**Background**

Battery pilot lines lose time waiting for electrolyte to soak into coated electrode web. Cold atmospheric plasma makes the web wet faster. Development teams need a stand-alone, enclosed roll-to-roll cold plasma cell that treats production-width web beside an existing line.

**Goals**

- Treat coated aluminium foil 300 mm wide and up to 0.12 mm thick, at 25 m/min or more and 10 to 25 N of web tension.
- Let the distance between plasma source and web be set from 1 to 6 mm. The setting must come back after the source is cleaned.
- Take supply and finished rolls on 76.2 mm cores, up to 320 mm in diameter and 100 kg each.
- Correct rolls that are wound up to 20 mm off to either side.
- Let one operator load, thread, splice and take samples from the front, and watch the web while it runs.

**Constraints**

- Ten cells a year, at a factory cost of no more than EUR 90,000 each.
- At most 2300 mm wide, 1500 mm deep and 2800 mm high over everything that projects, and 1400 kg without rolls.
- Supply: 400 V three-phase, fused at 16 A, with a connected load of 5 kW. Compressed air at 6 bar and premixed argon process gas, each through a G1/4 port.
- Exhaust into a 125 mm duct to EN 1506, which can take 300 m³/h.
- Ozone at the operator's place below 0.1 ppm.
- Plasma, high voltage and driven rollers must be out of reach in operation. Threading under power is allowed at 3 m/min or less, under the operator's direct control.
- Electrical equipment to EN 60204-1.
- Indoor use in a dry pilot hall at 15 to 30 °C.

## Design

**1. What the web and the rolls ask for**

The web weighs about 0.3 × 0.00012 × 2700 × 9.81 = 0.95 N per metre. I size the line for 30 m/min and 8 to 30 N, beyond the 25 m/min and 10 to 25 N asked. The heaviest static load is a 100 kg roll, taken as 1000 N.

**2. One wall carries the line**

- Rollers held between two side walls would be stiffer, but the front wall would block roll loading, threading and sampling.
- I cantilever everything but the unwind stand (7) from one upright plate. The web's middle lies 215 mm in front of it, with drives and controls behind.
- An idler's 30 mm steel axle under two legs of 30 N takes half of them at its front bearing, 383 mm out. It sags there about 30 × 383³ / (3 × 210,000 × 39,800) = 0.07 mm, if its clamped foot is as stiff as the axle; its 20 mm neck in the rear bearing adds about 0.02 mm.
- The plate is 1810 × 1200 × 25 mm aluminium, about 137 kg. In steel it would weigh about 400 kg and bring the cell to some 1460 kg, over the limit.
- It stands on nine shimmed pads and two dowels, so the welded frame need not be milled flat.

**3. The web is treated on a drum**

Stretched between two idlers under a head 250 mm long, the web at 10 N would sag 0.95 × 0.25² / (8 × 10) = 0.7 mm. That spoils a 1 mm gap. A 200 mm drum fixes the web's place. It is earthed aluminium, and three alumina electrodes carry the barrier.

**4. High voltage goes behind the wall**

- The electrodes plug into a ceramic socket that reaches through a window in the plate. At 15 kV the joint needs 75 mm of creepage; the wells are 100 mm deep.
- The contact ends about 125 mm from the web's edge.
- With two screws out, the head's front end comes off its dowels and the electrodes draw out forward.

**5. The gap is set by stops**

- A guided 40 mm cylinder lifts the head 48.5 mm for threading. At 3.8 bar its rod side gives (1257 − 201) × 0.38 = 400 N, against about 95 N of head.
- The head lands on two micrometer stops, which give gaps of 0.5 to 8 mm. A rod lock holds it when air is lost.
- The front stop stands on a bridge carried by two 40 mm bars. The head is lowered at 1.5 bar, so each stop takes about (1257 × 0.15 + 95) / 2 = 142 N. The nearer bar takes about 130 N of that and bends 130 × 394³ / (3 × 210,000 × 125,700) = 0.10 mm. The load is steady, so this is taken out when the gap is set.

**6. Reels that load from the front**

- Each roll sits on an expanding shaft whose three strips close to 74.2 mm and open to 79 mm, around the 76.2 mm core.
- The spindle's bearings are 180 mm apart. The front one carries 1000 × 393 / 180 = 2.2 kN. Bending there is 213,000 / 12,270 = 17 MPa in the 50 mm seat.
- A 100 kg roll of 320 mm needs 30 × 0.16 = 4.8 N m for tension and about 4.2 N m to reach 30 m/min in a second. A 750 W servo through 6:1 gives 13.5 N m.

**7. The whole unwind stand steers**

A steering frame would need free entry and exit spans within the 2300 mm width. I slide the unwind stand and its first idler on two rails by ±25 mm instead. Stand and full roll weigh about 165 kg. Reaching 25 mm/s in 0.1 s takes 41 N plus seal friction; the actuator gives 500 N.

**8. Three tension zones**

- Drum and pull roller each have the same drive: a 400 W servo through 10:1, 12 N m. A step from 8 to 30 N needs only 22 × 0.1 = 2.2 N m at the drum. Its half turn of wrap holds that step only with a friction of ln(30 / 8) / 3.12 = 0.42, which is to be measured; with less, the drum needs a nip or the step must be smaller. One common unit is worth the excess.
- The nip presses with 804 × 0.38 = 306 N, so even a friction of 0.1 holds a 22 N step.
- A dancer with 200 mm arms leads each reel. At 30 N the web asks about 11.5 N m and the arms 7 N m. A 25 mm cylinder at 4.5 bar on a 100 mm lever gives 221 × 0.1 × cos 25° = 20 N m near the end of its swing.
- Throttles in the cylinder ports and rubber buffers catch the arm when the web breaks.
- Three load cells measure, one in each zone.

**9. Ozone stays inside**

- A gas box around the electrodes keeps the argon in. A suction slot outside each long side takes what escapes.
- A 250 m³/h fan draws head and cabinet through a catalyst into the 124 mm spigot. That changes the process room's air about twice a minute.

**10. Doors, windows and stops**

- Two front doors have 730 × 1510 mm polycarbonate windows. Two rear doors and a side door give access for service.
- Each of the five has a 1000 N and a 500 N magnetic lock, at opposite ends of its height.
- A stop cuts plasma and gas at once, then the drives when the reels have stopped. The exhaust runs on.
- A pendant with an enabling switch jogs the line at 2 m/min.

**11. Ten a year pays for no moulds**

The cost aim rules out castings and stainless skins.

- **Frame:** 80 and 60 mm steel tube, sawn and welded.
- **Skins:** 2 mm DC01, laser cut, folded and powder coated. Stainless is kept for the hood and for smaller pieces, such as the ducts, web tables, gas box and guards.
- **Plates and arms:** milled or routed from aluminium precision plate, with holes reachable in few set-ups.
- **Driven spindles and their housings:** turned C45. Bearing seats on the spindles are ground.
- **Rollers:** all 20 free rollers use one 60 mm tube, two 6004 bearings and the same end caps.
- **Glazing bars:** one aluminium extrusion, cut to three lengths.

**12. Bought parts**

Servos, gearboxes, couplings, bearings, cylinders, electrodes and socket, generator, transformer, sensors, locks, fan and controls.

**13. Cables and hoses**

- On the rear control panel, the servo motors' cables run in a lower duct, apart from their encoder cables. Some mains leads share the upper duct with signals, so interference is to be tested.
- Cables to the front pass the wall through grommets.
- Free loops feed the sliding unwind, the head and the dancer cylinders.
- Straps earth every door, wall panel, the roof and the head. A carbon brush earths the drum.
- Dancers and splice clamps take air ahead of the dump valve, so they hold the web with a door open.

**Order of assembly**

1. Weld the frame, drill pads and bosses through templates, coat it; fit feet and floor.
2. Fit the edge guide and unwind stand, then shim and dowel the plate.
3. Fit the spindle units, built on the bench, and couple their drives from behind.
4. Fit rollers, reel shafts, tables, sensors, idlers, dancers, nip and head.
5. Fit the controls with their cables and hoses, then load and thread the web.
6. Fit the corner posts and hang the doors; fit walls, headers, roof and hood.
7. Connect the leads and hoses of doors, walls and roof, lock the throttles, calibrate tension and test the stops.

**Service**

A door lifts off when its stay and earth strap are undone and its upper pin is drawn. Motors come off to the rear without disturbing the web line.

**Check against the brief**

- Web 300 mm wide: met for running, as roller faces are 340 mm or more. The electrodes' live length is also 300 mm, so even treatment out to the edges is to be tested.
- 25 m/min: met. The drum gives 30 m/min at 48 rev/min, and a reel down to its bare core gives 31 m/min at 130 rev/min. The wetting gained at that speed is to be tested.
- 10 to 25 N: the dancers have the torque; steadiness is to be tested. The rewind dancer is the weak spot: on its lower buffer I expect about 35 N when set to 30 N. The PLC must therefore trim the air pressure by the arm's angle; the sensor and regulator for it are there.
- Distance 1 to 6 mm: met, 0.5 to 8 mm over a web 0.12 mm thick. Its return after cleaning is to be tested.
- Rolls of 320 mm and 100 kg: met. The nearest idler clears a full roll by about 23 mm.
- 20 mm offset: met, ±25 mm.
- One operator at the front: met by the layout for loading, threading, splicing, sampling and watching. The screen and start button are round the corner on the right wall, and a 100 kg roll still needs a lifting truck, which isn't part of the cell; the buyer has to be asked for one.
- Size: met, 2090 × 1350 × 2530 mm over handles and spigot, within 2300 × 1500 × 2800 mm.
- 1400 kg: estimated at 1200 kg, to be weighed.
- 5 kW: not met. Generator 2000, servos 2300, 24 V supply 480 and fan 180 make 4960 W, and losses take the connected load past 5 kW. Both reels need the rollers' 400 W servo and 10:1 gearing, with a brake, which the model doesn't have: its 12 N m still covers the 9 N m of a full roll, and 2000 + 4 × 400 + 480 + 180 = 4260 W leaves 740 W for losses. Whether that is enough has to be worked out from the rated inputs of generator, drives and 24 V supply. The draw in operation should stay well below, as pulling the web takes only 30 × 0.5 = 15 W.
- 16 A: not shown. With generator, reels and the rest on a phase each, the fullest takes 2000 / 230 = 8.7 A before losses; the circuit diagram has to fix that sharing.
- Air, gas and duct connections: met, two G1/4 ports and a 124 mm spigot for the 125 mm duct. Exhaust flow is 250 m³/h by the fan's rating, under the duct's 300 m³/h.
- Ozone, guarding and EN 60204-1: to be tested.
- Threading at 3 m/min or less: set to 2 m/min, to be tested.
- 15 to 30 °C: to be tested; one filter fan cools the control side.
- EUR 90,000: not costed; bought parts and shop hours have to be priced before release. Shared drive units, common rollers, painted sheet and the absence of moulds serve it.

design.py (build123d, millimetres) builds the pieces and their assembly, and ends with product, the parts list, where each made piece names the folder of its shop programs. Its other words: bodies: what moves as one, the first standing still; joins: how the copies of a body hold; joints: a tree, each at 0 in the pose drawn; stops: copies that meet at the end of a range; loops: pins that close a linkage; couples: gears, screws, belts and cables; cables: drawn only; order: each copy with the way it comes from, and how far; show: about six seconds of the product at work; yearly: how many are made in a year; spec: the ratings, loads, sizes and flows of such a product; drives: what moves each axis; tools: tool points with their payload; tolerances: datums, sizes and fits that matter, by piece. Part 1 of 6:

FILE: design.py
"""Enclosed roll-to-roll cold plasma cell for battery electrode web."""

from collections import defaultdict
from contextlib import contextmanager
from functools import cache
from math import acos, asin, atan2, cos, degrees, hypot, radians, sin, sqrt, tan
from types import SimpleNamespace as Sizes

from build123d import *


# ---------------------------------------------------------------- cabinet
WIDTH, DEPTH, FLOOR_GAP, FRAME_TOP = 2020, 1200, 80, 2088
SKIN, SKIN_R, EDGE = 2, 2, 22  # sheet, its inner bend radius, depth of the folded edges
POST, POST_RETURN, POST_TAB, POST_TAB_HIGH = 100, 36, 85, 1300
POST_SCREWS = (-600, 0, 600)
POST_MID = (FLOOR_GAP + FRAME_TOP) / 2
BASE, TUBE, LINTEL, WALL = 80, 60, 80, 5  # square tubes of the frame, but lintels 60 x 80
FRAME_X, FRAME_Y = WIDTH / 2 - POST + SKIN + TUBE, 560  # outer faces of the frame
INNER_X, INNER_Y = FRAME_X - TUBE, FRAME_Y - TUBE
STAND_OFF = 28  # outer face of the skins, from the frame
SKIN_X, SKIN_Y = FRAME_X + STAND_OFF, FRAME_Y + STAND_OFF
LUG, LUG_R = 12, 8.5  # foot plates and pivot lugs
BASE_TOP = FLOOR_GAP + LUG + BASE
BASE_MID = BASE_TOP - BASE / 2
LINTEL_LOW = 1745
LINTEL_MID = LINTEL_LOW + LINTEL / 2
SPINE_Y = 77  # the cross frame that carries the mounting plate
FEET_X, FEET_Y, FOOT_D, FOOT_NECK = (-930, -310, 310, 930), FRAME_Y - BASE / 2, 110, 55
FOOT_BOSS = Sizes(d=30, flange=40, rim=3, long=24)
BOSS_D, VENT_D = 14, 6
HEADER_LOW = 1789
HEADER_MID, HEADER_HIGH = (HEADER_LOW + FRAME_TOP) / 2, FRAME_TOP - HEADER_LOW
HEADER_HALF, SIDE_HALF, SEAM_Y = 907, 497, 75
HEADER_STUDS_X, HEADER_STUDS_Z = (-700, 0, 700), (1806, FRAME_TOP - TUBE / 2)
SIDE_HEADER_SCREWS_Y = (-482, 482)
ROOF_LIP, ROOF_SCREWS_X, ROOF_SCREWS_Y = 12, SKIN_X - 16, (-375, -125, 125, 375)
ROOF_TOP = FRAME_TOP + SKIN
HOOD_X, HOOD_WIDE, HOOD_DEEP, HOOD_HIGH, HOOD_FLANGE, HOOD_T = -555, 630, 900, 355, 45, 1.5
HOOD_SCREWS = [(sx * (HOOD_WIDE / 2 + 25), y) for sx in (-1, 1) for y in (-350, 0, 350)]
SPIGOT_D, SPIGOT_BORE, SPIGOT_HIGH = 124, 119, 85  # male end for EN 1506 duct 125
SPIGOT_GROOVE = Sizes(d=122, low=67, high=79)
TOWER_AT, TOWER_D, TOWER_BASE, TOWER_LIGHT, TOWER_FLANGE, TOWER_CIRCLE = (953, -542), 45, 130, 47, 6, 54
TOWER_EXIT = 1930  # the tower's lead leaves the upright here
PAN_SCREWS_X, BEAM_SCREWS_X, BEAM_SCREWS_Y = (-850, -300, 300, 850), (-850, -200, 300, 850), 18

# Doors: x runs from the middle of the cabinet toward the hinge, y along the height, z outward.
DOOR_MID, DOOR_HALF, DOOR_FREE, DOOR_HINGE, DOOR_GAP = 940, 845, 2, 905, 5
PIVOT_X, PIVOT_IN, PIVOT_D, BUSH_D, SLEEVE_D, SLEEVE_LONG = DOOR_HINGE - 12, EDGE / 2, 10, 12, 18, 40
WINDOW_X, WINDOW_WIDE, WINDOW_HIGH, WINDOW_R = 455, 730, 1510, 55
PANE, FOAM, GASKET, LAP = 6, 3, 2, 15  # the foam is squeezed to GASKET
BAR_WIDE, BAR_THICK, BAR_REBATE, BAR_BACK = 75, 12, 20, 2  # glazing bars
STILE_SCREW_X, STILE_SCREWS_Y = 885, (-670, -335, -15, 15, 335, 670)
RAIL_SCREWS_X, WINDOW_SCREWS_Y = (WINDOW_X - 185, WINDOW_X + 185), (-525, -165, 165, 525)
WINDOW_SCREW_OUT = 28  # from the window's edge, clear of the pane
WINDOW_SCREWS = ([(x, s * (WINDOW_HIGH / 2 + WINDOW_SCREW_OUT)) for x in RAIL_SCREWS_X for s in (-1, 1)]
                 + [(WINDOW_X + s * (WINDOW_WIDE / 2 + WINDOW_SCREW_OUT), y) for y in WINDOW_SCREWS_Y for s in (-1, 1)])
HANDLE_X, HANDLE_Y, HANDLE_PITCH = 50, 100, 660
HANDLE_HOLES_Y = [s * HANDLE_Y + k * HANDLE_PITCH / 2 for s in (1, -1) for k in (1, -1)]
BOW_D, BOW_WALL, BOW_R, BOW_ANGLE, BOW_TAIL, BOW_PROUD = 25, 2, 2000, 21, 55, 108
SIDE_DOOR_FREE = DOOR_HINGE - SIDE_HALF - SEAM_Y
PULL_X, PULL_Y, PULL_PITCH, PULL_BAR, PULL_PROUD = SIDE_DOOR_FREE + 29, -350, 180, 20, 55
LOCK_X, SIDE_LOCK_X, LOCK_Y, LOCK_PITCH, ARMATURE_PITCH = 155, 450, 790, 140, 44
SILL_LOCK = Sizes(front=41, side=400, rear=91, y=735, wide=70, high=48, pitch=50, armature=36)  # the second lock, at a door's lower free corner
STIFFENER = Sizes(wide=40, deep=20, wall=2, long=1400)
REAR_PULL_X, LUG_PLAY = 115, 6  # LUG_PLAY, over a door's upper bush, takes up the welded frame's scatter
DOOR_SWING, STAY_X, STAY_Y, STAY_PITCH, STAY_ARM, STAY_OUT, STAY_RAIL_T, STAY_STUD = 100, 785, 783, 44, 200, 22, 8, 12
EARTH_X, EARTH_Y, WALL_EARTH, ROOF_EARTH, PLATE_EARTH = 865, 620, (190, 1640), (-285, 200), (-440, 1560)  # screws of the earth straps
LATCH_X, LATCH_PITCH, MULLION_SCREWS_X, MULLION_SCREWS_Z = 55, 44, (-20, 20), (150, 1762)
PANEL_WIDE = SIDE_HALF - SEAM_Y - DOOR_GAP
PANEL_Y, PANEL_SCREWS, PANEL_SCREW_Z = SIDE_HALF - PANEL_WIDE / 2, 128, 827
DESK_WIDE, DESK_Y, DESK_SCREWS = SIDE_HALF + SEAM_Y, (SEAM_Y - SIDE_HALF) / 2, 205  # operator's panel
SCREEN_AT, STOP_AT, START_AT, MODE_AT = (60, 480), (-60, 270), (80, 270), (150, 270)
PENDANT = Sizes(z=1250, wide=56, high=200, deep=55)  # hangs inside the front left corner
SWITCH_AT, COOLER_AT, GLAND_AT, AIR_AT, GAS_AT = (60, 560), (0, -560), (60, 380), (-60, 250), (-60, 190)

# ---------------------------------------------------------------- web line
# On the mounting plate x runs right, y up from the floor and z ("out") toward the doors.
PLATE_T, PLATE_HALF, PLATE_LOW, PLATE_HIGH = 25, 905, 400, 1600
PLATE_MID = (PLATE_LOW + PLATE_HIGH) / 2
SHIM = 2  # peeled to suit on each welded pad
PAD_T = SPINE_Y - TUBE / 2 - PLATE_T - SHIM
PADS = [(x, y) for x, middle in ((-880, 1160), (-62, 1000), (880, 1160)) for y in (480, middle, 1520)]
DOWELLED_PADS, PAD_DOWEL = [(-880, 1520), (880, 1520)], 25
WEB_WIDE, WEB_T, FACE, FACE_BACK = 300, 0.12, 350, 40
WEB_MID, FACE_FRONT = FACE_BACK + FACE / 2, FACE_BACK + FACE
UNWIND, REWIND, ROLL_D, CORE_D = (-620, 500), (450, 565), 280, 76.2
DRUM, DRUM_D, DRUM_WALL = (-517, 1190), 200, 10
PULL, PULL_D, PULL_WALL, NIP_D = (690, 997), 100, 8, 80
NIP = (PULL[0], PULL[1] + (PULL_D + NIP_D) / 2 + WEB_T)
DRUM_HUB_T, PULL_HUB_T, COVER_T, PILOT_D, PILOT_LONG = 18, 58, 12, 40, 5
HUB_PINS = Sizes(angles=(30, 150, 270), z=9, long=20, sunk=1)  # radial, behind the web's edge
IDLER_D, IDLER_BORE, AXLE_D, SHORT_AXLE_D, IDLER_FOOT_D, FLOAT = 60, 38, 30, 25, 45, 0.5
CAP_D, CAP_T, CAP_STEP, RING_SEAT = 36, 5, 2, 26  # RING_SEAT bears on an inner ring only
SMALL = Sizes(bore=20, od=42, wide=12)  # ball bearing 6004
CHEEK_OUT, CHEEK_T, ARM_T = FACE_FRONT - 1 + CAP_T, 6, 12  # front plates stand on the axle caps
ARM_BACK = FACE_BACK + 1 - CAP_T
IDLERS = {"guide": (-410, 535), "first": (-453, 750), "second": (-296, 671), "turning": (215, 788), "splice outlet": (-165, 788), "dancer inlet": (-710, 815),
          "dancer outlet": (-560, 890), "unwind tension": (-385, 1015), "drum outlet": (-290, 1263), "table outlet": (230, 1263),
          "top": (478, 1321), "nip inlet": (475, 1152), "nip outlet": (515, 1032), "rewind tension": (364, 1026),
          "loop inlet": (444, 800), "loop bottom": (568, 744), "last": (640, 672)}
LOAD_CELLS, CELL_D, CELL_CIRCLE = ("unwind tension", "top", "rewind tension"), 60, 76  # one in each tension zone
CELL_PLAY, CELL_EYE, CELL_HOOK_ROD = 4, 22, (58, 17)  # a measuring roller's guard stands on two rods, clear of the axle and its screw
HOOK_R, HOOK_LEG, HOOK_ROD, ROD_D = 28, 22, (92, 17), 16
HOOKS = {"first": (-120, 1), "second": (85, -1), "unwind tension": (42, -1), "top": (-48, 1), "nip inlet": (35, -1),
         "nip outlet": (-66, 1), "loop inlet": (80, -1), "last": (40, -1)}  # heading of the leg, and the side it lies on
CHEEK_RODS = [(-50, -165), (-65, -60)]
DANCERS = {"unwind dancer": ((-850, 1000), 8, 1), "rewind dancer": ((800, 875), 188, -1)}  # pivot, heading, upper side
DANCER_ARM, DANCER_HUB, DANCER_TIP, DANCER_SWING, ARM_SEAT = 200, 32, 18, 25, 30
PIVOT_RING = Sizes(bore=25, od=47, wide=12, ball=6)  # ball bearing 6005
PIVOT_BODY, PIVOT_FLANGE, PIVOT_CIRCLE, PIVOT_BACK, DANCER_SHAFT_D, MAGNET = 60, 90, 75, -70, 45, (8, 3)
LEVER, LEVER_HUB, LEVER_TIP, LEVER_SEAT, LEVER_OUT, CROSS_PIN = 100, 20, 12, 20, -84, 5
BUFFER_D, DANCER_BUFFER_D, BUFFER_LONG, BUFFER_REACH = 24, 40, 60, 65
CYLINDER_FOOT, POST_SHORT = (85, -297), 2  # for an ISO 6432 cylinder 25 x 100 at half stroke
AIR_PORT = Sizes(d=9.728, pitch=0.907, deep=7)  # ISO 228, G1/8, in the cylinders
THROTTLE = Sizes(d=14, stud=5, high=21, needle=27, socket=11, reach=22, bore=3)  # screws into such a port
DANCER_PORTS, DANCER_PORT_FACE = [(0, 26), (0, 170)], 22  # behind and in front of the piston
SENSOR_FOOT, SENSOR_PITCH = [(-11, 72), (11, 72)], 40
REEL = Sizes(name="Reel", bore=50, od=90, wide=20, ball=12, span=180, body=120, flange=170, circle=145, screw=10, nose=120, nose_circle=98, thread=45, nut=(65, 13),
             box=90, box_pilot=80, box_circle=100, box_screw=6, peak=40, end_play=0,
             tail=20, coupling=(56, 68), lantern=80, ties=104, gearbox=90, frame=80, pilot=70, motor_circle=90, motor_screw=6, shaft=19, motor=160, ratio=6)
ROLLER = Sizes(name="Roller", bore=35, od=72, wide=17, ball=11, span=110, body=100, flange=140, circle=120, screw=8, nose=96, nose_circle=62, thread=35, nut=(52, 9),
               box=60, box_pilot=50, box_circle=70, box_screw=5, peak=22, end_play=0.2,
               tail=14, coupling=(49, 58), lantern=75, ties=86, gearbox=75, frame=60, pilot=50, motor_circle=70, motor_screw=5, shaft=14, motor=115, ratio=10)
HOUSING_FLANGE, BEARING_OUT, NOSE_BACK, RECESS, LABYRINTH, RELIEF, KEY_HOLE = 20, 12, 22, 12, (16, 18), 2.5, 7
for unit in (REEL, ROLLER):
    unit.seat = unit.bore + 0.01  # the middle of k5
    unit.rear = BEARING_OUT - unit.span - unit.wide  # back of the rear bearing
    unit.end = unit.rear - RECESS  # back of the housing
    unit.face = unit.end - unit.lantern  # face of the gearbox
SHAFT_D, SHAFT_FLANGE, SHAFT_END, NOSE_LONG, NOSE_CIRCLE = 75, 15, 400, 45, 48  # for 3 inch cores
SLOT = Sizes(start=90, floor=23.5, high=9, wide=20, neck=12, duct=380, port=4, tube=4, strip=3.2)  # the strips close to 74.2 and open to 79
SLOT_ANGLES, AIR_DUCT, CENTRE_D, NOSE_FLOOR, VALVE_ROOM, VALVE_THREAD = (90, 210, 330), 8.5, 12, 15, 20, 13
CORE_BACK = WEB_MID - WEB_WIDE / 2
CORE_STOP = Sizes(d=105, wide=19, screw=(10, 45))  # clamps anywhere in front of a core up to 315 long
RAMP = Sizes(long=10, drop=3, end=CORE_BACK + WEB_WIDE - 3)  # leads the core over the strips
LEAF = Sizes(wide=3.4, thick=0.3, pitch=78, waves=4, start=-2.2, free=4.5)  # two press each strip in with 9 N; it weighs 0.6 N
STAND_X, STAND_WIDE, STAND_TOP, GUIDE_STROKE = -565, 390, 620, 25
BED_T, BED_Y, CARRIAGE_T, CARRIAGE_DEEP, BLOCK_HIGH = 19.5, (-10, 545), 20, 330, 30
BED_PADS = [(x, y) for x in (-120, 120) for y in (SPINE_Y, FEET_Y)]
BED_TOP = BASE_TOP + PAD_T + SHIM + BED_T
CARRIAGE_TOP = BED_TOP + BLOCK_HIGH + CARRIAGE_T
RAILS_X, RAIL_LONG, RAIL_SCREWS, BLOCKS_Y, BLOCK_HOLES = (-165, 165), 360, range(30, 360, 60), (70, 280), (32, 36)  # size 20 profile rail
GUSSETS_X, GUSSET_T, GUSSET_SCREWS_Y, GUSSET_SCREWS_Z, STAND_SCREWS_X = (-95, 95), 15, (80, 200), (40, 140), (-125, 0, 125)
GUIDE_BUFFERS, GUIDE_SWITCHES, GUIDE_EYES, EYE_HIGH, EYE_POST_D = [(-130, 175), (130, 175)], [(-55, 350), (55, 310)], (80, 470), 30, 30
# Guided cylinders. up, down: what is left of the stroke each way; load: the tool plate's face above the roller
LIFT = Sizes(name="Lift", up=48.5, down=1.5, high=140, load=190, ports=(15, 70, 125))
CLOSER = Sizes(name="Nip", up=20, down=5, high=120, load=168, ports=(15, 60, 105))
GUIDED_T, GUIDED_WIDE, TOOL_T, GUIDED_HOLES, TOOL_HOLES = 54, 120, 12, [(y, z) for y in (15, 55) for z in (-22, 22)], (-22, 22)
TOOL_DOWELS, DOWEL_D, DOWEL_LONG = [(14, -50), (14, 50)], 6, 20  # square a beam to its roller
BRACKET_T, BRACKET_SCREWS, BRACKET_DOWELS = 20, (15, 95), (40, 65)
GAP, WIDEST_GAP, ELECTRODE_D, ELECTRODE_BORE, ELECTRODE_ANGLES = 2, 8, 16, 7, (-10, 0, 10)
ELECTRODES = [((DRUM_D / 2 + WEB_T + GAP + ELECTRODE_D / 2) * sin(radians(a)), (DRUM_D / 2 + WEB_T + GAP + ELECTRODE_D / 2) * cos(radians(a))) for a in ELECTRODE_ANGLES]
HEAD_WIDE, HEAD_LOW, HEAD_BACK, HEAD_FRONT, BEAM_WIDE, BEAM_T, HOLDER_T = 250, 110, 24, 406, 150, 15, 14
BEAM_SCREWS, HOLDER_SCREWS, SKIRT_SCREWS = (-50, 50), [(-28, 150), (28, 150)], (-150, 0, 150)
BEAM_DOWELS, HOLDER_DOWELS, HEAD_EARTH, STRAP_EARTH = (-25, 25), [(-49, 122), (49, 122)], (-55, 130), (-575, 1555)
HOLDER = Sizes(wide=114, low=88, high=160)  # the end walls of the gas box
SOCKET = Sizes(wide=80, high=132, well=100, contact=2, back=-85, room=6)  # 15 kV needs 75 of creepage; the wells reach through the mounting plate
COOLING = Sizes(port=(26, HEAD_LOW), d=6, deep=10, gallery=(12, 7))  # the way of the electrodes' air through the socket
GAS_BOX = Sizes(wide=106, lips=(88, 92), spacer=18, screws=[(x, y) for x in (-38, 38) for y in (-160, 160)])  # 26 from the electrodes, 2.6 over the web
SHROUD_LOW, SUCTION_SLOT, ORIFICE_D = 100, 4, 20  # the orifice lets about 18 m3/h through the head
LANCE_AT, LANCE_D, LANCE_COLLAR, LANCE_OUT, NECK_D = (0, 149), 10, 14, 125, 70  # 26 from the electrodes
DUCT_D, DUCT_WALL, DUCT_OUT, DUCTS = 80, 1.5, 335, [(DRUM[0], 1450), (-330, 1530)]  # x and lower end
TIE_BARS, TIE_D, STOP_X, STOP_Y, STOP_PITCH = [(-135, 20), (227, 13)], 40, 112, 78, 28
BRUSH_SCREWS = [(-14, -87), (14, -87)]
YOKE_WIDE, YOKE_T, YOKE_SCREWS = 50, 20, (-15, 15)
TABLE_X, TABLE_WIDE, TABLE_DEEP, TABLE_HIGH, TABLE_SCREWS, TABLE_BAR_D = 15, 280, 420, 65, (-65, 65), 30
SPLICE_TOP, SAMPLE_TOP = IDLERS["turning"][1] + IDLER_D / 2 - 4, IDLERS["drum outlet"][1] - IDLER_D / 2 - 6  # at 8 N the web sags 2 and 3.8 over them
CLAMPS_X, CLAMP_OUT, CLAMP_LIFT = (-105, 105), (WEB_MID - 186, WEB_MID + 186), 6  # no finger goes under the open bar
CLAMP_BAR = Sizes(wide=20, thick=12, rib=18, pad=6, long=330)
CLAMP_VALVES_X, CLAMP_VALVE_LONG = (-22, 22), 45
EDGE_SENSOR, STATIC_BARS, FLOW_METERS = (-445, 660), [(-190, 625), (345, 1335)], (100, 1362)
ROLL_SENSORS = [((UNWIND[0], UNWIND[1] + 225), 0), ((REWIND[0] - 225, REWIND[1]), 90)]  # place and turn of the arms, each on the side away from the web
SENSOR_ARM_WIDE, SENSOR_ARM_T = 136, 15
GROMMETS = {"edge": (-545, 665), "clamps": (55, 650), "head": (-630, 1510), "nip": (585, 1410), "roll": (REWIND[0] - 340, REWIND[1]), "gas": (255, 1460), "brush": (-525, 1040),
            "desk": (850, 1330)}
GROMMET_D, SHROUD_T, STRAP_T, STRAP_R = 32, 1.5, 3, 4
BULKHEAD_LAP, LOW_SCREWS_X, HIGH_SCREWS_X = 30, (-320, 100, 480, 820), (-820, -280, 280, 760)
LOW_GROMMET, SILL_GROMMET, HIGH_GROMMETS, SAMPLE_PORT = (150, 300), (330, 215), [(-250, 1900), (700, 1900)], (-100, 1650)
PANEL_POSTS, PANEL_POST, CONTROL_T = [(x, y) for x in (-330, 280, 820) for y in (1110, 1540)], 280, 5
CONTROL_X, CONTROL_Z = (-370, 880), (1085, 1705)
TRANSFORMER, TRANSFORMER_HOLES = (-740, 1370), [(x, y) for x in (-70, 70) for y in (-100, 100)]
GENERATOR, GENERATOR_HOLES = (60, -230), [(x, y) for x in (-180, 180) for y in (-130, 130)]
FILTER_AT, FILTER_HOLES = (-450, -310), [(x, y) for x in (-150, 150) for y in (-112, 112)]
FAN_AT, FAN_HOLES, FAN_GROMMET = (HOOD_X + 80, 0), [(x, y) for x in (-80, 80) for y in (-75, 130)], (-330, 250)
DIN_Z, DIN_X, SIGNAL_DUCT_Z, DRIVES_Z, POWER_DUCT_Z = 1620, (-340, 600), 1480, 1320, 1160
DUCT_X, DUCT_SCREWS, DIN_SCREWS = (-300, 600), (-400, 0, 400), (-450, 0, 450)
DIN_DEVICES = {"PLC": [-262.5], "Load cell amplifier": [-187.5, -162.5, -137.5], "Stepper driver": [-87.5], "Safety controller": [-12.5], "Power supply": [87.5],
               "Contactor": [187.5, 237.5], "Breaker": [312.5, 387.5, 462.5], "Terminal block": [537.5], "End clamp": [42.5, 132.5]}
WALL_DEVICES = {"Reel servo drive": [(-237.5, DRIVES_Z), (212.5, DRIVES_Z)], "Roller servo drive": [(-137.5, DRIVES_Z), (312.5, DRIVES_Z)], "Mains filter": [(462.5, DRIVES_Z)],
                "Static bar supply": [(-37.5, DRIVES_Z)], "Ozone monitor": [(87.5, DRIVES_Z)], "Valve terminal": [(680, 1330)], "Air service unit": [(810, 1330)],
                "Dancer regulator": [(660, 1610), (720, 1610)], "Mass flow controller": [(810, 1640)]}
DEVICE = {"PLC": (125, 100, 75), "Load cell amplifier": (22.5, 100, 110), "Stepper driver": (45, 100, 95), "Safety controller": (67.5, 100, 115), "Power supply": (80, 124, 120),
          "Contactor": (45, 85, 95), "Breaker": (54, 85, 70), "Terminal block": (70, 60, 45), "Reel servo drive": (65, 160, 180), "Roller servo drive": (50, 160, 150),
          "Mains filter": (55, 170, 85), "Static bar supply": (70, 130, 70), "Ozone monitor": (90, 120, 55), "Valve terminal": (90, 170, 65), "Air service unit": (60, 170, 70),
          "Dancer regulator": (45, 80, 55), "Mass flow controller": (70, 70, 90), "End clamp": (10, 50, 35)}  # wide, high, deep

PITCH = {4: 0.7, 5: 0.8, 6: 1, 8: 1.25, 10: 1.5, 12: 1.75, 16: 2, 20: 2.5}  # ISO 261
CLEAR = {4: 4.5, 5: 5.5, 6: 6.6, 8: 9, 10: 11, 12: 13.5}  # ISO 273, medium
CLINCH = {5: (6.4, 8.7, 2), 6: (8.7, 11, 4)}  # self-clinching nuts: shank, body, height
SLIP, GRIP, LIGHT_GRIP = 0.04, 0.07, 0.1  # play of a pilot, interference of a hub in steel and in aluminium
WIDE_SLIP, RING_GRIP, RING_SLIP = 0.1, 0.02, 0.01  # play of a housing in its plate, interference of an outer ring, play of an inner ring that slides on
X, Y, Z = Vector(1, 0, 0), Vector(0, 1, 0), Vector(0, 0, 1)
UP, DOWN, CORNER = (Align.CENTER, Align.CENTER, Align.MIN), (Align.CENTER, Align.CENTER, Align.MAX), (Align.MIN,) * 3
FLIP = Rot(180, 0, 0)


# ---------------------------------------------------------------- features that many pieces share
def seat(origin, normal, along=None):
    """A place on a face: z is the face's outward normal."""
    return Plane(origin=origin, z_dir=normal, x_dir=along or (Y if abs(Vector(normal).X) > 0.9 else X)).location


def polar(r, angle, about=(0, 0)):
    return about[0] + r * cos(radians(angle)), about[1] + r * sin(radians(angle))


def circle(d, count, start=0, about=(0, 0)):
    return [polar(d / 2, start + 360 * k / count, about) for k in range(count)]


def turned(point, angle, about=(0, 0)):
    return polar(hypot(*point), degrees(atan2(point[1], point[0])) + angle, about)


def shifted(points, by):
    return [(x + by[0], y + by[1]) for x, y in points]


def level(points, z):
    return [Pos(x, y, z) for x, y in points]


def holes(d, points):
    """Round holes in the sketch at hand."""
    with Locations(*points):
        Circle(d / 2, mode=Mode.SUBTRACT)


def drill(d, depth, seats):
    with Locations(*seats):
        Cylinder(d / 2, depth, align=DOWN, mode=Mode.SUBTRACT)


def blind(d, depth, seats, core=None, further=0, point=140):
    """A hole that ends in the drill's point; the core drill may go further than the full size."""
    core = core or d
    floor = [(d, -depth), (core, -depth)] if further else []
    tool = Solid.revolve(half_section([(0, 0), (d, 0), *floor, (core, -depth - further), (0, -depth - further - core / 2 / tan(radians(point / 2)))]).face(), 360, Axis.Z)
    with Locations(*seats):
        add(tool, mode=Mode.SUBTRACT)


def tap(d, depth, seats):
    blind(d, depth, seats, round(d - PITCH[d] + 0.01, 1), 3 * PITCH[d])


def rod(d, z0, z1, at=Location(), mode=Mode.ADD):
    with Locations(at * Pos(0, 0, min(z0, z1))):
        Cylinder(d / 2, abs(z1 - z0), align=UP, mode=mode)


def block(xs, ys, zs, mode=Mode.ADD):
    with Locations((min(xs), min(ys), min(zs))):
        Box(*(abs(b - a) for a, b in (xs, ys, zs)), align=CORNER, mode=mode)


def half_section(rows):
    """Half the section of a round piece, from rows of (diameter, z) or (diameter, z, chamfer)."""
    corners, points = [Vector(row[0] / 2, row[1]) for row in rows], []
    for k, row in enumerate(rows):
        near = corners[k - 1], corners[(k + 1) % len(rows)]
        points += [corners[k] + (p - corners[k]).normalized() * row[2] for p in near] if len(row) > 2 else [corners[k]]
    with BuildSketch(Plane.XZ) as section:
        Polygon(*points, align=None)
    return section.sketch


def bent(points, t=SKIN, r=SKIN_R):
    """Section of a folded strip: one face runs through the points, and the metal lies to its left."""
    face = [Vector(p) for p in points]
    ways = [(b - a).normalized() for a, b in zip(face, face[1:])]
    left = [Z.cross(way) for way in ways]
    back = [face[0] + left[0] * t, *(p + (a + b) * (t / (1 + a.dot(b))) for p, a, b in zip(face[1:], left, left[1:])), face[-1] + left[-1] * t]
    with BuildSketch() as section:
        Polygon(*face, *back[::-1], align=None)
        for p, q, a, b in zip(face[1:], back[1:], ways, ways[1:]):
            outer, inner = (p, q) if a.cross(b).Z > 0 else (q, p)
            fillet(section.vertices().sort_by_distance(outer)[0], r + t)
            fillet(section.vertices().sort_by_distance(inner)[0], r)
    return section.sketch


def tray(xs, ys, depth=EDGE, sides="WSEN", short=(0, 0), short_sides="SN"):
    """A folded panel with its outer face on z = 0 and edges toward -z; short keeps the named edges from the two ends."""
    turn = SKIN + SKIN_R
    inside = [xs[0] + turn * ("W" in sides), xs[1] - turn * ("E" in sides)], [ys[0] + turn * ("S" in sides), ys[1] - turn * ("N" in sides)]
    block(*inside, (-SKIN, 0))
    for side in sides:
        out = {"W": -X, "S": -Y, "E": X, "N": Y}[side]
        cut = short if side in short_sides else (0, 0)
        low, high = inside[side in "WE"]
        low, high = low + cut[0] + 1, high - cut[1] - 1
        middle = (xs[side == "E"], (low + high) / 2, 0) if side in "WE" else ((low + high) / 2, ys[side == "N"], 0)
        extrude(Plane(middle, x_dir=out, z_dir=out.cross(Z)) * bent([(0, -depth), (0, 0), (-turn - 1, 0)]), (high - low) / 2, both=True)


def tube(plane, wide, high, length, wall=WALL):
    """EN 10219 hollow section, about its middle."""
    with BuildSketch(plane) as section:
        RectangleRounded(wide, high, 2 * wall)
        RectangleRounded(wide - 2 * wall, high - 2 * wall, wall, mode=Mode.SUBTRACT)
    extrude(section.sketch, length / 2, both=True)


def taper(r0, r1, length):
    """Outline of an arm: two circles, length apart along x, and their tangents."""
    flank = degrees(acos((r0 - r1) / length))
    with BuildSketch() as outline:
        with BuildLine():
            hub = ThreePointArc(polar(r0, flank), (-r0, 0), polar(r0, -flank))
            tip = ThreePointArc(polar(r1, -flank, (length, 0)), (length + r1, 0), polar(r1, flank, (length, 0)))
            Line(hub @ 1, tip @ 0)
            Line(tip @ 1, hub @ 0)
        make_face()
    return outline.sketch


# ---------------------------------------------------------------- welded frame
@cache
def make_base_rail():
    with BuildPart() as rail:
        tube(Plane.YZ, BASE, BASE, 2 * FRAME_X)
        drill(FOOT_BOSS.d + 2, WALL, [seat((x, 0, -BASE / 2), -Z) for x in FEET_X])
        drill(5, WALL, [Pos(x, 0, BASE / 2) for x in PAN_SCREWS_X])
        locks = {s * x + k * SILL_LOCK.pitch / 2 for x in (SILL_LOCK.front, SILL_LOCK.rear) for s in (-1, 1) for k in (-1, 1)}
        drill(5, WALL, [Pos(x, (TUBE - BASE) / 2, BASE / 2) for x in sorted(locks)])
        drill(5, WALL, [seat((x, -BASE / 2, MULLION_SCREWS_Z[0] - BASE_MID), -Y) for x in MULLION_SCREWS_X])
    return rail.part


@cache
def make_base_tie():
    with BuildPart() as tie:
        tube(Plane.XZ, BASE, BASE, 2 * (FRAME_Y - BASE))
        drill(VENT_D + 1, WALL, [seat((0, y, -BASE / 2), -Z) for y in (-400, 400)])
        drill(5, WALL, [Pos((TUBE - BASE) / 2, SILL_LOCK.side + SEAM_Y - DOOR_HINGE + k * SILL_LOCK.pitch / 2, BASE / 2) for k in (-1, 1)])
    return tie.part


@cache
def make_base_beam():
    with BuildPart() as beam:
        tube(Plane.YZ, BASE, BASE, 2 * (FRAME_X - BASE))
        drill(5, WALL, [Pos(x, y, BASE / 2) for x in BEAM_SCREWS_X for y in (-BEAM_SCREWS_Y, BEAM_SCREWS_Y)])
    return beam.part


UPRIGHT_MID = (BASE_TOP + FRAME_TOP) / 2


@cache
def make_corner_upright():
    with BuildPart() as upright:
        tube(Plane.XY, TUBE, TUBE, FRAME_TOP - BASE_TOP)
        drill(5, WALL, [seat((TUBE / 2, 0, POST_MID + z - UPRIGHT_MID), X) for z in POST_SCREWS])
        drill(GROMMET_D, WALL, [seat((TUBE / 2, 0, TOWER_EXIT - UPRIGHT_MID), X)])
    return upright.part


def vented(plane, length, vent):
    with BuildPart() as member:
        tube(plane, TUBE, TUBE, length)
        drill(VENT_D + 1, WALL, [seat(vent * TUBE / 2, vent)])
    return member.part


@cache
def make_side_upright():
    return vented(Plane.XY, LINTEL_LOW - BASE_TOP, Y)


@cache
def make_middle_upright():
    return vented(Plane.XY, FRAME_TOP - TUBE - BASE_TOP, Y)


@cache
def make_top_tie():
    return vented(Plane.XZ, 2 * INNER_Y, -Z)


@cache
def make_roof_beam():
    with BuildPart() as beam:
        add(vented(Plane.YZ, 2 * INNER_X, Y))
        drill(5, WALL, [seat((ROOF_EARTH[0], TUBE / 2, 0), Y)])
    return beam.part


def header_holes(z):
    """The screws pass the inner wall and bear on the outer one."""
    for d, side in ((CLEAR[6], -1), (13, 1)):
        drill(d, WALL, [seat((x, side * TUBE / 2, z), Y * side) for x in HEADER_STUDS_X])


def stay_slider(angle):
    """Where the stay's slider stands in its rail at this swing of the door, as the door's x."""
    along, inward = turned((PIVOT_X - STAY_X, SKIN + BAR_THICK + STAY_OUT - PIVOT_IN), -angle)
    return PIVOT_X - along - sqrt(STAY_ARM**2 - (STAND_OFF + TUBE / 2 - PIVOT_IN - inward) ** 2)


STAY_SLOT = stay_slider(0) - 3, stay_slider(DOOR_SWING)
STAY_SCREWS_X = round(STAY_SLOT[0]) - 18, round(STAY_SLOT[1]) + 26


@cache
def make_top_rail():
    with BuildPart() as rail:
        tube(Plane.YZ, TUBE, TUBE, 2 * INNER_X)
        header_holes(0)
    return rail.part


@cache
def make_lintel():
    with BuildPart() as lintel:
        tube(Plane.YZ, TUBE, LINTEL, 2 * INNER_X)
        header_holes(HEADER_STUDS_Z[0] - LINTEL_MID)
        drill(5, WALL, [seat((x, -TUBE / 2, MULLION_SCREWS_Z[1] - LINTEL_MID), -Y) for x in MULLION_SCREWS_X])
        drill(5, WALL, [seat((s * x + k * LOCK_PITCH / 2, 0, -LINTEL / 2), -Z) for x in (LOCK_X, SIDE_LOCK_X) for s in (-1, 1) for k in (-1, 1)])
        drill(5, WALL, [seat((s * x, 0, -LINTEL / 2), -Z) for s in (-1, 1) for x in (EARTH_X, *STAY_SCREWS_X)])
    return lintel.part


@cache
def make_side_lintel():
    with BuildPart() as lintel:
        tube(Plane.XZ, TUBE, LINTEL, 2 * INNER_Y)
        drill(5, WALL, [seat((0, SIDE_LOCK_X + SEAM_Y - DOOR_HINGE + k * LOCK_PITCH / 2, -LINTEL / 2), -Z) for k in (-1, 1)])
        drill(5, WALL, [seat((0, x + SEAM_Y - DOOR_HINGE, -LINTEL / 2), -Z) for x in (EARTH_X, *STAY_SCREWS_X)])
        drill(5, WALL, [seat((0, k * WALL_EARTH[0], -LINTEL / 2), -Z) for k in (-1, 1)])
    return lintel.part


LUG_REACH = STAND_OFF - PIVOT_IN  # from the frame's face to a door's pivot


def foot_plate(with_pivot):
    with BuildPart() as plate:
        with BuildSketch():
            longer = 20 * with_pivot
            with Locations((-longer / 2, 0)):
                RectangleRounded(BASE + longer, BASE - 4 * WALL, 3)
            if with_pivot:
                pivot = (PIVOT_X - FEET_X[-1], -BASE / 2 - LUG_REACH)
                with Locations((pivot[0], pivot[1] + 20)):
                    SlotCenterToCenter(40, 2 * LUG_R, rotation=90)
                holes(PIVOT_D, [pivot])
            holes(FOOT_BOSS.d, [(0, 0)])
        extrude(amount=LUG / 2, both=True)
    return plate.part


@cache
def make_foot_plate():
    return foot_plate(False)


@cache
def make_corner_plate():
    return foot_plate(True)


@cache
def make_foot_boss():
    """Tapped M20; the cabinet's weight bears on its flange."""
    b = FOOT_BOSS
    with BuildPart() as boss:
        revolve(half_section([(20, 0), (b.flange, 0, 0.5), (b.flange, b.rim), (b.d - 0.4, b.rim), (b.d - 0.4, b.long, 0.5), (20, b.long)]), Axis.Z)
    return boss.part


def pivot_lug(length):
    with BuildPart() as lug:
        with BuildSketch():
            Circle(LUG_R)
            Rectangle(2 * LUG_R, length, align=(Align.CENTER, Align.MIN))
            holes(PIVOT_D, [(0, 0)])
        extrude(amount=LUG)
    return lug.part


@cache
def make_head_lug():
    return pivot_lug(LUG_REACH)


@cache
def make_sill_lug():
    return pivot_lug(LUG_REACH + 60)


def plate_pad(with_dowel):
    with BuildPart() as pad:
        with BuildSketch():
            with Locations((30, 0)):
                RectangleRounded(108, 70, 3)
            holes(12, [(0, 0)])  # M12
            if with_dowel:
                holes(10, [(0, -PAD_DOWEL)])
        extrude(amount=PAD_T / 2, both=True)
    return pad.part


@cache
def make_plate_pad():
    return plate_pad(False)


@cache
def make_dowel_pad():
    return plate_pad(True)


@cache
def make_panel_boss():
    """Welded on the frame, behind a header, or in a panel as its earth stud; tapped M6."""
    long = STAND_OFF - SKIN
    with BuildPart() as boss:
        revolve(half_section([(0, 0), (BOSS_D, 0, 0.5), (BOSS_D, long, 0.5), (0, long)]), Axis.Z)
        tap(6, 18, [Pos(0, 0, long)])
    return boss.part


@cache
def make_guide_bed():
    with BuildPart() as bed:
        with BuildSketch():
            with Locations((0, sum(BED_Y) / 2)):
                RectangleRounded(STAND_WIDE, BED_Y[1] - BED_Y[0], 8)
            holes(5, [(x, y) for x in RAILS_X for y in RAIL_SCREWS])
            holes(8, GUIDE_BUFFERS)
            holes(5, [(x + k * 16, y) for x, y in GUIDE_SWITCHES for k in (-1, 1)])
            holes(10, [(0, GUIDE_EYES[1])])
            holes(CLEAR[12], BED_PADS)
        extrude(amount=-BED_T)
    return bed.part


def floor_pan(side):
    """side: -1 in front of the cross frame, 1 behind it."""
    with BuildPart() as pan:
        with BuildSketch() as outline:
            near, far = SPINE_Y + 2 * side, side * (FRAME_Y - 10)
            with Locations((0, (near + far) / 2)):
                Rectangle(2 * (INNER_X - 6), abs(far - near))
            with Locations((0, SPINE_Y)):
                Rectangle(TUBE + 14, TUBE + 14, mode=Mode.SUBTRACT)
            with Locations((STAND_X, SPINE_Y), (STAND_X, FEET_Y)):
                Rectangle(2 * BED_PADS[-1][0] + 60, BASE + 2, mode=Mode.SUBTRACT)
            with Locations((0, far)):
                Rectangle(2 * (SILL_LOCK.rear if side > 0 else SILL_LOCK.front) + SILL_LOCK.wide + 12, BASE, mode=Mode.SUBTRACT)
            fillet(outline.vertices(), 3)
            holes(CLEAR[6], [(x, side * FEET_Y) for x in PAN_SCREWS_X] + [(x, SPINE_Y + side * BEAM_SCREWS_Y) for x in BEAM_SCREWS_X])
            if side < 0:
                holes(CLINCH[6][0], shifted(GENERATOR_HOLES, GENERATOR))
        extrude(amount=SKIN)
    return pan.part


@cache
def make_front_floor_pan():
    return floor_pan(-1)


@cache
def make_rear_floor_pan():
    return floor_pan(1)


@cache
def make_lower_bulkhead():
    with BuildPart() as sheet:
        tray((STAND_X + STAND_WIDE / 2 + 10, PLATE_HALF), (BASE_TOP + SKIN + 1, PLATE_LOW + BULKHEAD_LAP), sides="S")
        drill(CLEAR[6], SKIN, level([(x, PLATE_LOW + BULKHEAD_LAP / 2) for x in LOW_SCREWS_X], 0))
        drill(GROMMET_D, SKIN, level([LOW_GROMMET, SILL_GROMMET], 0))
        mirror(about=Plane.XY, mode=Mode.REPLACE)
    return sheet.part


@cache
def make_upper_bulkhead():
    with BuildPart() as sheet:
        tray((-PLATE_HALF, PLATE_HALF), (PLATE_HIGH - BULKHEAD_LAP, FRAME_TOP - 2), sides="N")
        drill(CLEAR[6], SKIN, level([(x, PLATE_HIGH - BULKHEAD_LAP / 2) for x in HIGH_SCREWS_X], 0))
        drill(GROMMET_D, SKIN, level(HIGH_GROMMETS, 0))
        drill(16.3, SKIN, level([SAMPLE_PORT], 0))
        mirror(about=Plane.XY, mode=Mode.REPLACE)
    return sheet.part


@cache
def make_door_mullion():
    with BuildPart() as mullion:
        with BuildSketch():
            with Locations((0, sum(MULLION_SCREWS_Z) / 2)):
                RectangleRounded(70, MULLION_SCREWS_Z[1] - MULLION_SCREWS_Z[0] + 30, 4)
            holes(CLEAR[6], [(x, z) for x in MULLION_SCREWS_X for z in MULLION_SCREWS_Z])
        extrude(amount=STAND_OFF - EDGE)
    return mullion.part


# ---------------------------------------------------------------- skins
@cache
def make_corner_post():
    high = FRAME_TOP - FLOOR_GAP
    with BuildPart() as post:
        extrude(bent([(POST_RETURN, POST), (0, POST), (0, 0), (POST, 0), (POST, POST_TAB)]), high / 2, both=True)
        for end in (-1, 1):
            block((POST - SKIN, POST), (POST_RETURN, POST_TAB), (end * POST_TAB_HIGH / 2, end * high / 2), Mode.SUBTRACT)
        drill(CLEAR[6], SKIN, [seat((POST, DEPTH / 2 - FRAME_Y + TUBE / 2, z), X) for z in POST_SCREWS])
    return post.part


@cache
def make_header():
    with BuildPart() as header:
        tray((-HEADER_HALF, HEADER_HALF), (-HEADER_HIGH / 2, HEADER_HIGH / 2), short=(28, 28), short_sides="S")
    return header.part


@cache
def make_side_header():
    with BuildPart() as header:
        tray((-SIDE_HALF, SIDE_HALF), (-HEADER_HIGH / 2, HEADER_HIGH / 2), STAND_OFF - 2, "WEN")
        drill(CLEAR[6], SKIN, level([(y, z - HEADER_MID) for y in SIDE_HEADER_SCREWS_Y for z in HEADER_STUDS_Z], 0))
        drill(CLINCH[5][0], SKIN, [seat((y, HEADER_HIGH / 2, ROOF_SCREWS_X - SKIN_X), Y) for y in ROOF_SCREWS_Y])
    return header.part


def wall_panel(wide, screws):
    tray((-wide / 2, wide / 2), (-DOOR_HALF, DOOR_HALF))
    drill(CLEAR[6], SKIN, level([(x, y) for x in (-screws, screws) for y in (-PANEL_SCREW_Z, PANEL_SCREW_Z)], 0))


def vent_slots(about, columns, rows):
    with BuildSketch() as slots:
        with Locations(about):
            with GridLocations(58, 12, columns, rows):
                SlotOverall(50, 5)
    extrude(slots.sketch, -SKIN, mode=Mode.SUBTRACT)


@cache
def make_side_panel():
    with BuildPart() as panel:
        wall_panel(PANEL_WIDE, PANEL_SCREWS)
    return panel.part


SCREEN_HOLES, SWITCH_HOLES, COOLER_HOLES = ([(x, y) for x in (-a, a) for y in (-b, b)] for a, b in ((155, 112), (24, 24), (72, 72)))


@cache
def make_operator_panel():
    with BuildPart() as panel:
        wall_panel(DESK_WIDE, DESK_SCREWS)
        with BuildSketch():
            with Locations(SCREEN_AT):
                RectangleRounded(292, 206, 3)
            with Locations(STOP_AT, START_AT, MODE_AT):
                Circle(22.3 / 2)  # IEC 60947-5-1
        extrude(amount=-SKIN, mode=Mode.SUBTRACT)
        drill(CLEAR[5], SKIN, level(shifted(SCREEN_HOLES, SCREEN_AT), 0))
    return panel.part


@cache
def make_service_panel():
    with BuildPart() as panel:
        wall_panel(PANEL_WIDE, PANEL_SCREWS)
        vent_slots(COOLER_AT, 2, 10)
        drill(CLEAR[5], SKIN, level(shifted(COOLER_HOLES, COOLER_AT) + shifted(SWITCH_HOLES, SWITCH_AT), 0))
        for d, at in ((40, SWITCH_AT), (25.3, GLAND_AT), (16.3, AIR_AT), (16.3, GAS_AT)):
            drill(d, SKIN, level([at], 0))
    return panel.part


ROOF_NUTS = shifted(HOOD_SCREWS, (HOOD_X, 0)) + shifted(FILTER_HOLES, FILTER_AT) + shifted(FAN_HOLES, FAN_AT) + circle(TOWER_CIRCLE, 3, 0, TOWER_AT)


@cache
def make_roof():
    over = SKIN + SKIN_R
    with BuildPart() as roof:
        tray((-WIDTH / 2 - over, WIDTH / 2 + over), (-DEPTH / 2 - over, DEPTH / 2 + over), ROOF_LIP)
        drill(CLEAR[6], SKIN, level([(s * ROOF_SCREWS_X, y) for s in (-1, 1) for y in ROOF_SCREWS_Y], 0))
        drill(CLINCH[5][0], SKIN, level(ROOF_NUTS, 0))
        drill(DUCT_D + 4, SKIN, level([(x, -DUCT_OUT) for x, _ in DUCTS], 0))
        drill(16.3, SKIN, level([TOWER_AT], 0))
        drill(GROMMET_D, SKIN, level([FAN_GROMMET], 0))
    return roof.part


@cache
def make_hood():
    half, rim = HOOD_WIDE / 2, HOOD_WIDE / 2 + HOOD_FLANGE
    with BuildPart() as hood:
        section = bent([(rim, HOOD_T), (half, HOOD_T), (half, HOOD_HIGH), (-half, HOOD_HIGH), (-half, HOOD_T), (-rim, HOOD_T)], HOOD_T, HOOD_T)
        extrude(Plane.XZ * section, HOOD_DEEP / 2 - HOOD_T, both=True)
        drill(CLEAR[6], HOOD_T, level(HOOD_SCREWS, HOOD_T))
        drill(SPIGOT_BORE, HOOD_T, [Pos(0, 0, HOOD_HIGH)])
    return hood.part


@cache
def make_hood_end():
    with BuildPart() as end:
        extrude(Plane.YZ * bent([(HOOD_FLANGE, HOOD_T), (0, HOOD_T), (0, HOOD_HIGH)], HOOD_T, HOOD_T), HOOD_WIDE / 2, both=True)
        fillet(end.edges().filter_by(Axis.Y).group_by(Axis.Z)[-1], 2 * HOOD_T)
        block((-HOOD_WIDE / 2 - HOOD_FLANGE, HOOD_WIDE / 2 + HOOD_FLANGE), (2 * HOOD_T, HOOD_FLANGE), (0, HOOD_T))
    return end.part


def pipe(d, wall, length):
    with BuildPart() as piece:
        with BuildSketch():
            Circle(d / 2)
            Circle(d / 2 - wall, mode=Mode.SUBTRACT)
        extrude(amount=length)
    return piece.part


@cache
def make_exhaust_spigot():
    """The groove under its rim takes the duct's sealant."""
    g = SPIGOT_GROOVE
    with BuildPart() as spigot:
        revolve(half_section([(SPIGOT_BORE, 0), (SPIGOT_D, 0), (SPIGOT_D, g.low), (g.d, g.low), (g.d, g.high), (SPIGOT_D, g.high), (SPIGOT_D, SPIGOT_HIGH, 1), (SPIGOT_BORE, SPIGOT_HIGH)]), Axis.Z)
    return spigot.part


DUCT_TOP, DUCT_LAP = FRAME_TOP - 10, 22


def duct_screws(z):
    return [seat((k * DUCT_D / 2, 0, z - DUCT_LAP), X * k) for k in (-1, 1)]


def duct(low):
    with BuildPart() as piece:
        add(pipe(DUCT_D, DUCT_WALL, DUCT_TOP - low))
        drill(CLEAR[5], 3, duct_screws(DUCT_TOP - low))
    return piece.part


@cache
def make_head_duct():
    return duct(DUCTS[0][1])


@cache
def make_cabinet_duct():
    return duct(DUCTS[1][1])


# ---------------------------------------------------------------- doors
def door_skin(free):
    tray((free, DOOR_HINGE), (-DOOR_HALF, DOOR_HALF), short=(0, 24))
    drill(CLEAR[5], SKIN, level([(STILE_SCREW_X, y) for y in STILE_SCREWS_Y], 0))


@cache
def make_front_door():
    with BuildPart() as door:
        door_skin(DOOR_FREE)
        with BuildSketch():
            with Locations((WINDOW_X, 0)):
                RectangleRounded(WINDOW_WIDE, WINDOW_HIGH, WINDOW_R)
        extrude(amount=-SKIN, mode=Mode.SUBTRACT)
        drill(CLEAR[5], SKIN, level(WINDOW_SCREWS, 0))
        drill(CLEAR[6], SKIN, level([(HANDLE_X, y) for y in HANDLE_HOLES_Y], 0))
    return door.part


@cache
def make_side_door():
    with BuildPart() as door:
        door_skin(SIDE_DOOR_FREE)
        drill(CLEAR[6], SKIN, level([(PULL_X, PULL_Y + k * PULL_PITCH / 2) for k in (-1, 1)], 0))
    return door.part

@cache
def make_rear_door():
    with BuildPart() as door:
        door_skin(DOOR_FREE)
        for end in (-1, 1):
            vent_slots((WINDOW_X, end * 690), 4, 5)
        drill(22.3, SKIN, [Pos(LATCH_X, 0)])
        drill(CLEAR[6], SKIN, [Pos(REAR_PULL_X, k * PULL_PITCH / 2) for k in (-1, 1)])
        drill(CLEAR[5], SKIN, [Pos(LATCH_X, k * LATCH_PITCH / 2) for k in (-1, 1)])
    return door.part


BAR_X, BAR_Y = WINDOW_WIDE / 2 + BAR_BACK, WINDOW_HIGH / 2 + BAR_BACK  # inner edges of the glazing bars, from the window's middle
BAR_SECTION = [(0, -PANE - GASKET), (0, -BAR_THICK), (BAR_WIDE, -BAR_THICK), (BAR_WIDE, 0), (BAR_REBATE, 0), (BAR_REBATE, -PANE - GASKET)]


def glazing_bar(length):
    """One extrusion for all: x from the window outward, y along it, z = 0 on the door's skin."""
    with BuildSketch(Plane.XZ) as section:
        Polygon(*BAR_SECTION, align=None)
        fillet(section.vertices(), 0.5)
    extrude(section.sketch, length / 2, both=True)


@cache
def make_hinge_stile():
    with BuildPart() as stile:
        glazing_bar(2 * (DOOR_HALF - SLEEVE_LONG - 4))
        drill(5, BAR_THICK, level([(STILE_SCREW_X - WINDOW_X - BAR_X, y) for y in STILE_SCREWS_Y], 0))
        drill(5, BAR_THICK, level([(WINDOW_SCREW_OUT - BAR_BACK, y) for y in WINDOW_SCREWS_Y], 0))
        drill(5, BAR_THICK, level([(EARTH_X - WINDOW_X - BAR_X, k * EARTH_Y) for k in (-1, 1)], 0))
    return stile.part


@cache
def make_lock_stile():
    across = WINDOW_X - BAR_X - HANDLE_X
    with BuildPart() as stile:
        glazing_bar(2 * (BAR_Y + BAR_WIDE))
        drill(5, BAR_THICK, level([(WINDOW_SCREW_OUT - BAR_BACK, y) for y in WINDOW_SCREWS_Y], 0))
        drill(CLEAR[6], BAR_THICK, level([(across, y) for y in HANDLE_HOLES_Y], 0))
        drill(5, BAR_THICK, level([(WINDOW_X - BAR_X - SILL_LOCK.front + k * SILL_LOCK.armature / 2, s * SILL_LOCK.y) for s in (-1, 1) for k in (-1, 1)], 0))
    return stile.part


@cache
def make_door_rail():
    along = [s * (WINDOW_X - LOCK_X) + k * ARMATURE_PITCH / 2 for s in (-1, 1) for k in (-1, 1)]
    with BuildPart() as rail:
        glazing_bar(2 * BAR_X - 1)
        drill(5, BAR_THICK, level([(LOCK_Y - BAR_Y, y) for y in along], 0))
        drill(5, BAR_THICK, level([(WINDOW_SCREW_OUT - BAR_BACK, x - WINDOW_X) for x in RAIL_SCREWS_X], 0))
        drill(5, BAR_THICK, level([(STAY_Y - BAR_Y, s * (STAY_X - WINDOW_X) + k * STAY_PITCH / 2) for s in (-1, 1) for k in (-1, 1)], 0))
    return rail.part


@cache
def make_window():
    with BuildPart() as pane:
        with BuildSketch():
            RectangleRounded(WINDOW_WIDE + 2 * LAP, WINDOW_HIGH + 2 * LAP, 12)
        extrude(amount=-PANE)
    return pane.part


@cache
def make_window_gasket():
    with BuildPart() as gasket:
        with BuildSketch():
            RectangleRounded(WINDOW_WIDE + 2 * LAP, WINDOW_HIGH + 2 * LAP, 12)
            RectangleRounded(WINDOW_WIDE + 2, WINDOW_HIGH + 2, WINDOW_R + 1, mode=Mode.SUBTRACT)
        extrude(amount=-FOAM)
    return gasket.part


def ring(bore, d, long, edge=0.5):
    with BuildPart() as piece:
        revolve(half_section([(bore, 0, edge), (d, 0, edge), (d, long, edge), (bore, long, edge)]), Axis.Z)
    return piece.part


@cache
def make_pivot_sleeve():
    return ring(BUSH_D, SLEEVE_D, SLEEVE_LONG)


@cache
def make_door_bar():
    """Welded behind the top of a plain door, for its stay and its lock; x and y as on the door."""
    ends = SIDE_LOCK_X - 55, STAY_X + 33
    with BuildPart() as bar:
        with BuildSketch():
            with Locations((sum(ends) / 2, LOCK_Y)):
                RectangleRounded(ends[1] - ends[0], 40, 3)
            holes(5, [(SIDE_LOCK_X + k * ARMATURE_PITCH / 2, LOCK_Y) for k in (-1, 1)] + [(STAY_X + k * STAY_PITCH / 2, STAY_Y) for k in (-1, 1)])
        extrude(amount=BAR_THICK / 2, both=True)
    return bar.part


@cache
def make_lock_pad():
    """Welded behind the foot of a plain door, for its sill lock."""
    with BuildPart() as pad:
        with BuildSketch():
            RectangleRounded(60, 40, 3)
            holes(5, [(k * SILL_LOCK.armature / 2, 0) for k in (-1, 1)])
        extrude(amount=BAR_THICK)
    return pad.part


@cache
def make_door_stiffener():
    """Stitch welded behind the side door's handle, from lock to lock."""
    s = STIFFENER
    with BuildPart() as stiffener:
        tube(Plane.XZ, s.wide, s.deep, s.long, s.wall)
    return stiffener.part


def bow_point(angle, tail=0):
    """A point of the handle's centre line, and its heading."""
    heading = Vector(0, cos(radians(angle)), -sin(radians(angle)))
    return Vector(0, BOW_R * sin(radians(angle)), BOW_PROUD - BOW_R * (1 - cos(radians(angle)))) + heading * tail, heading


BOW_AT_POST = bow_point(degrees(asin(HANDLE_PITCH / 2 / BOW_R)))[0].Z
BOW_SOCKET, POST_D, POST_SHOULDER, POST_LONG = 10, 20, 63, 73


@cache
def make_bow_handle():
    (start, heading), end = bow_point(-BOW_ANGLE / 2, -BOW_TAIL), bow_point(BOW_ANGLE / 2, BOW_TAIL)[0]
    with BuildPart() as handle:
        with BuildLine() as centre:
            bow = ThreePointArc(*(bow_point(k * BOW_ANGLE / 2)[0] for k in (-1, 0, 1)))
            Line(start, bow @ 0)
            Line(bow @ 1, end)
        with BuildSketch(Plane(start, z_dir=heading)):
            Circle(BOW_D / 2)
            Circle(BOW_D / 2 - BOW_WALL, mode=Mode.SUBTRACT)
        sweep(path=centre.wire())
        drill(BOW_SOCKET + 0.2, BOW_D / 2 + 3, [seat((0, k * HANDLE_PITCH / 2, BOW_AT_POST - BOW_D / 2 - 3), -Z) for k in (-1, 1)])
    return handle.part


@cache
def make_handle_post():
    with BuildPart() as post:
        revolve(half_section([(0, 0), (POST_D, 0, 0.5), (POST_D, POST_SHOULDER), (BOW_SOCKET, POST_SHOULDER + 3.5), (BOW_SOCKET, POST_LONG, 0.5), (0, POST_LONG)]), Axis.Z)
        tap(6, 15, [FLIP])
    return post.part


@cache
def make_handle_plug():
    spigot = BOW_D - 2 * BOW_WALL - 0.2
    with BuildPart() as plug:
        revolve(half_section([(0, -5), (spigot, -5, 0.5), (spigot, 0), (BOW_D, 0), (BOW_D, 3, 1), (0, 3)]), Axis.Z)
    return plug.part


@cache
def make_side_handle():
    half = (PULL_PITCH + PULL_BAR) / 2
    with BuildPart() as handle:
        with BuildSketch() as outline:
            Rectangle(2 * half, PULL_PROUD, align=(Align.CENTER, Align.MIN))
            Rectangle(PULL_PITCH - PULL_BAR, PULL_PROUD - 14, align=(Align.CENTER, Align.MIN), mode=Mode.SUBTRACT)
            fillet([v for v in outline.vertices() if v.Y > 1], 7)
        extrude(amount=PULL_BAR / 2, both=True)
        tap(6, 14, [seat((k * PULL_PITCH / 2, 0, 0), -Y) for k in (-1, 1)])
    return handle.part
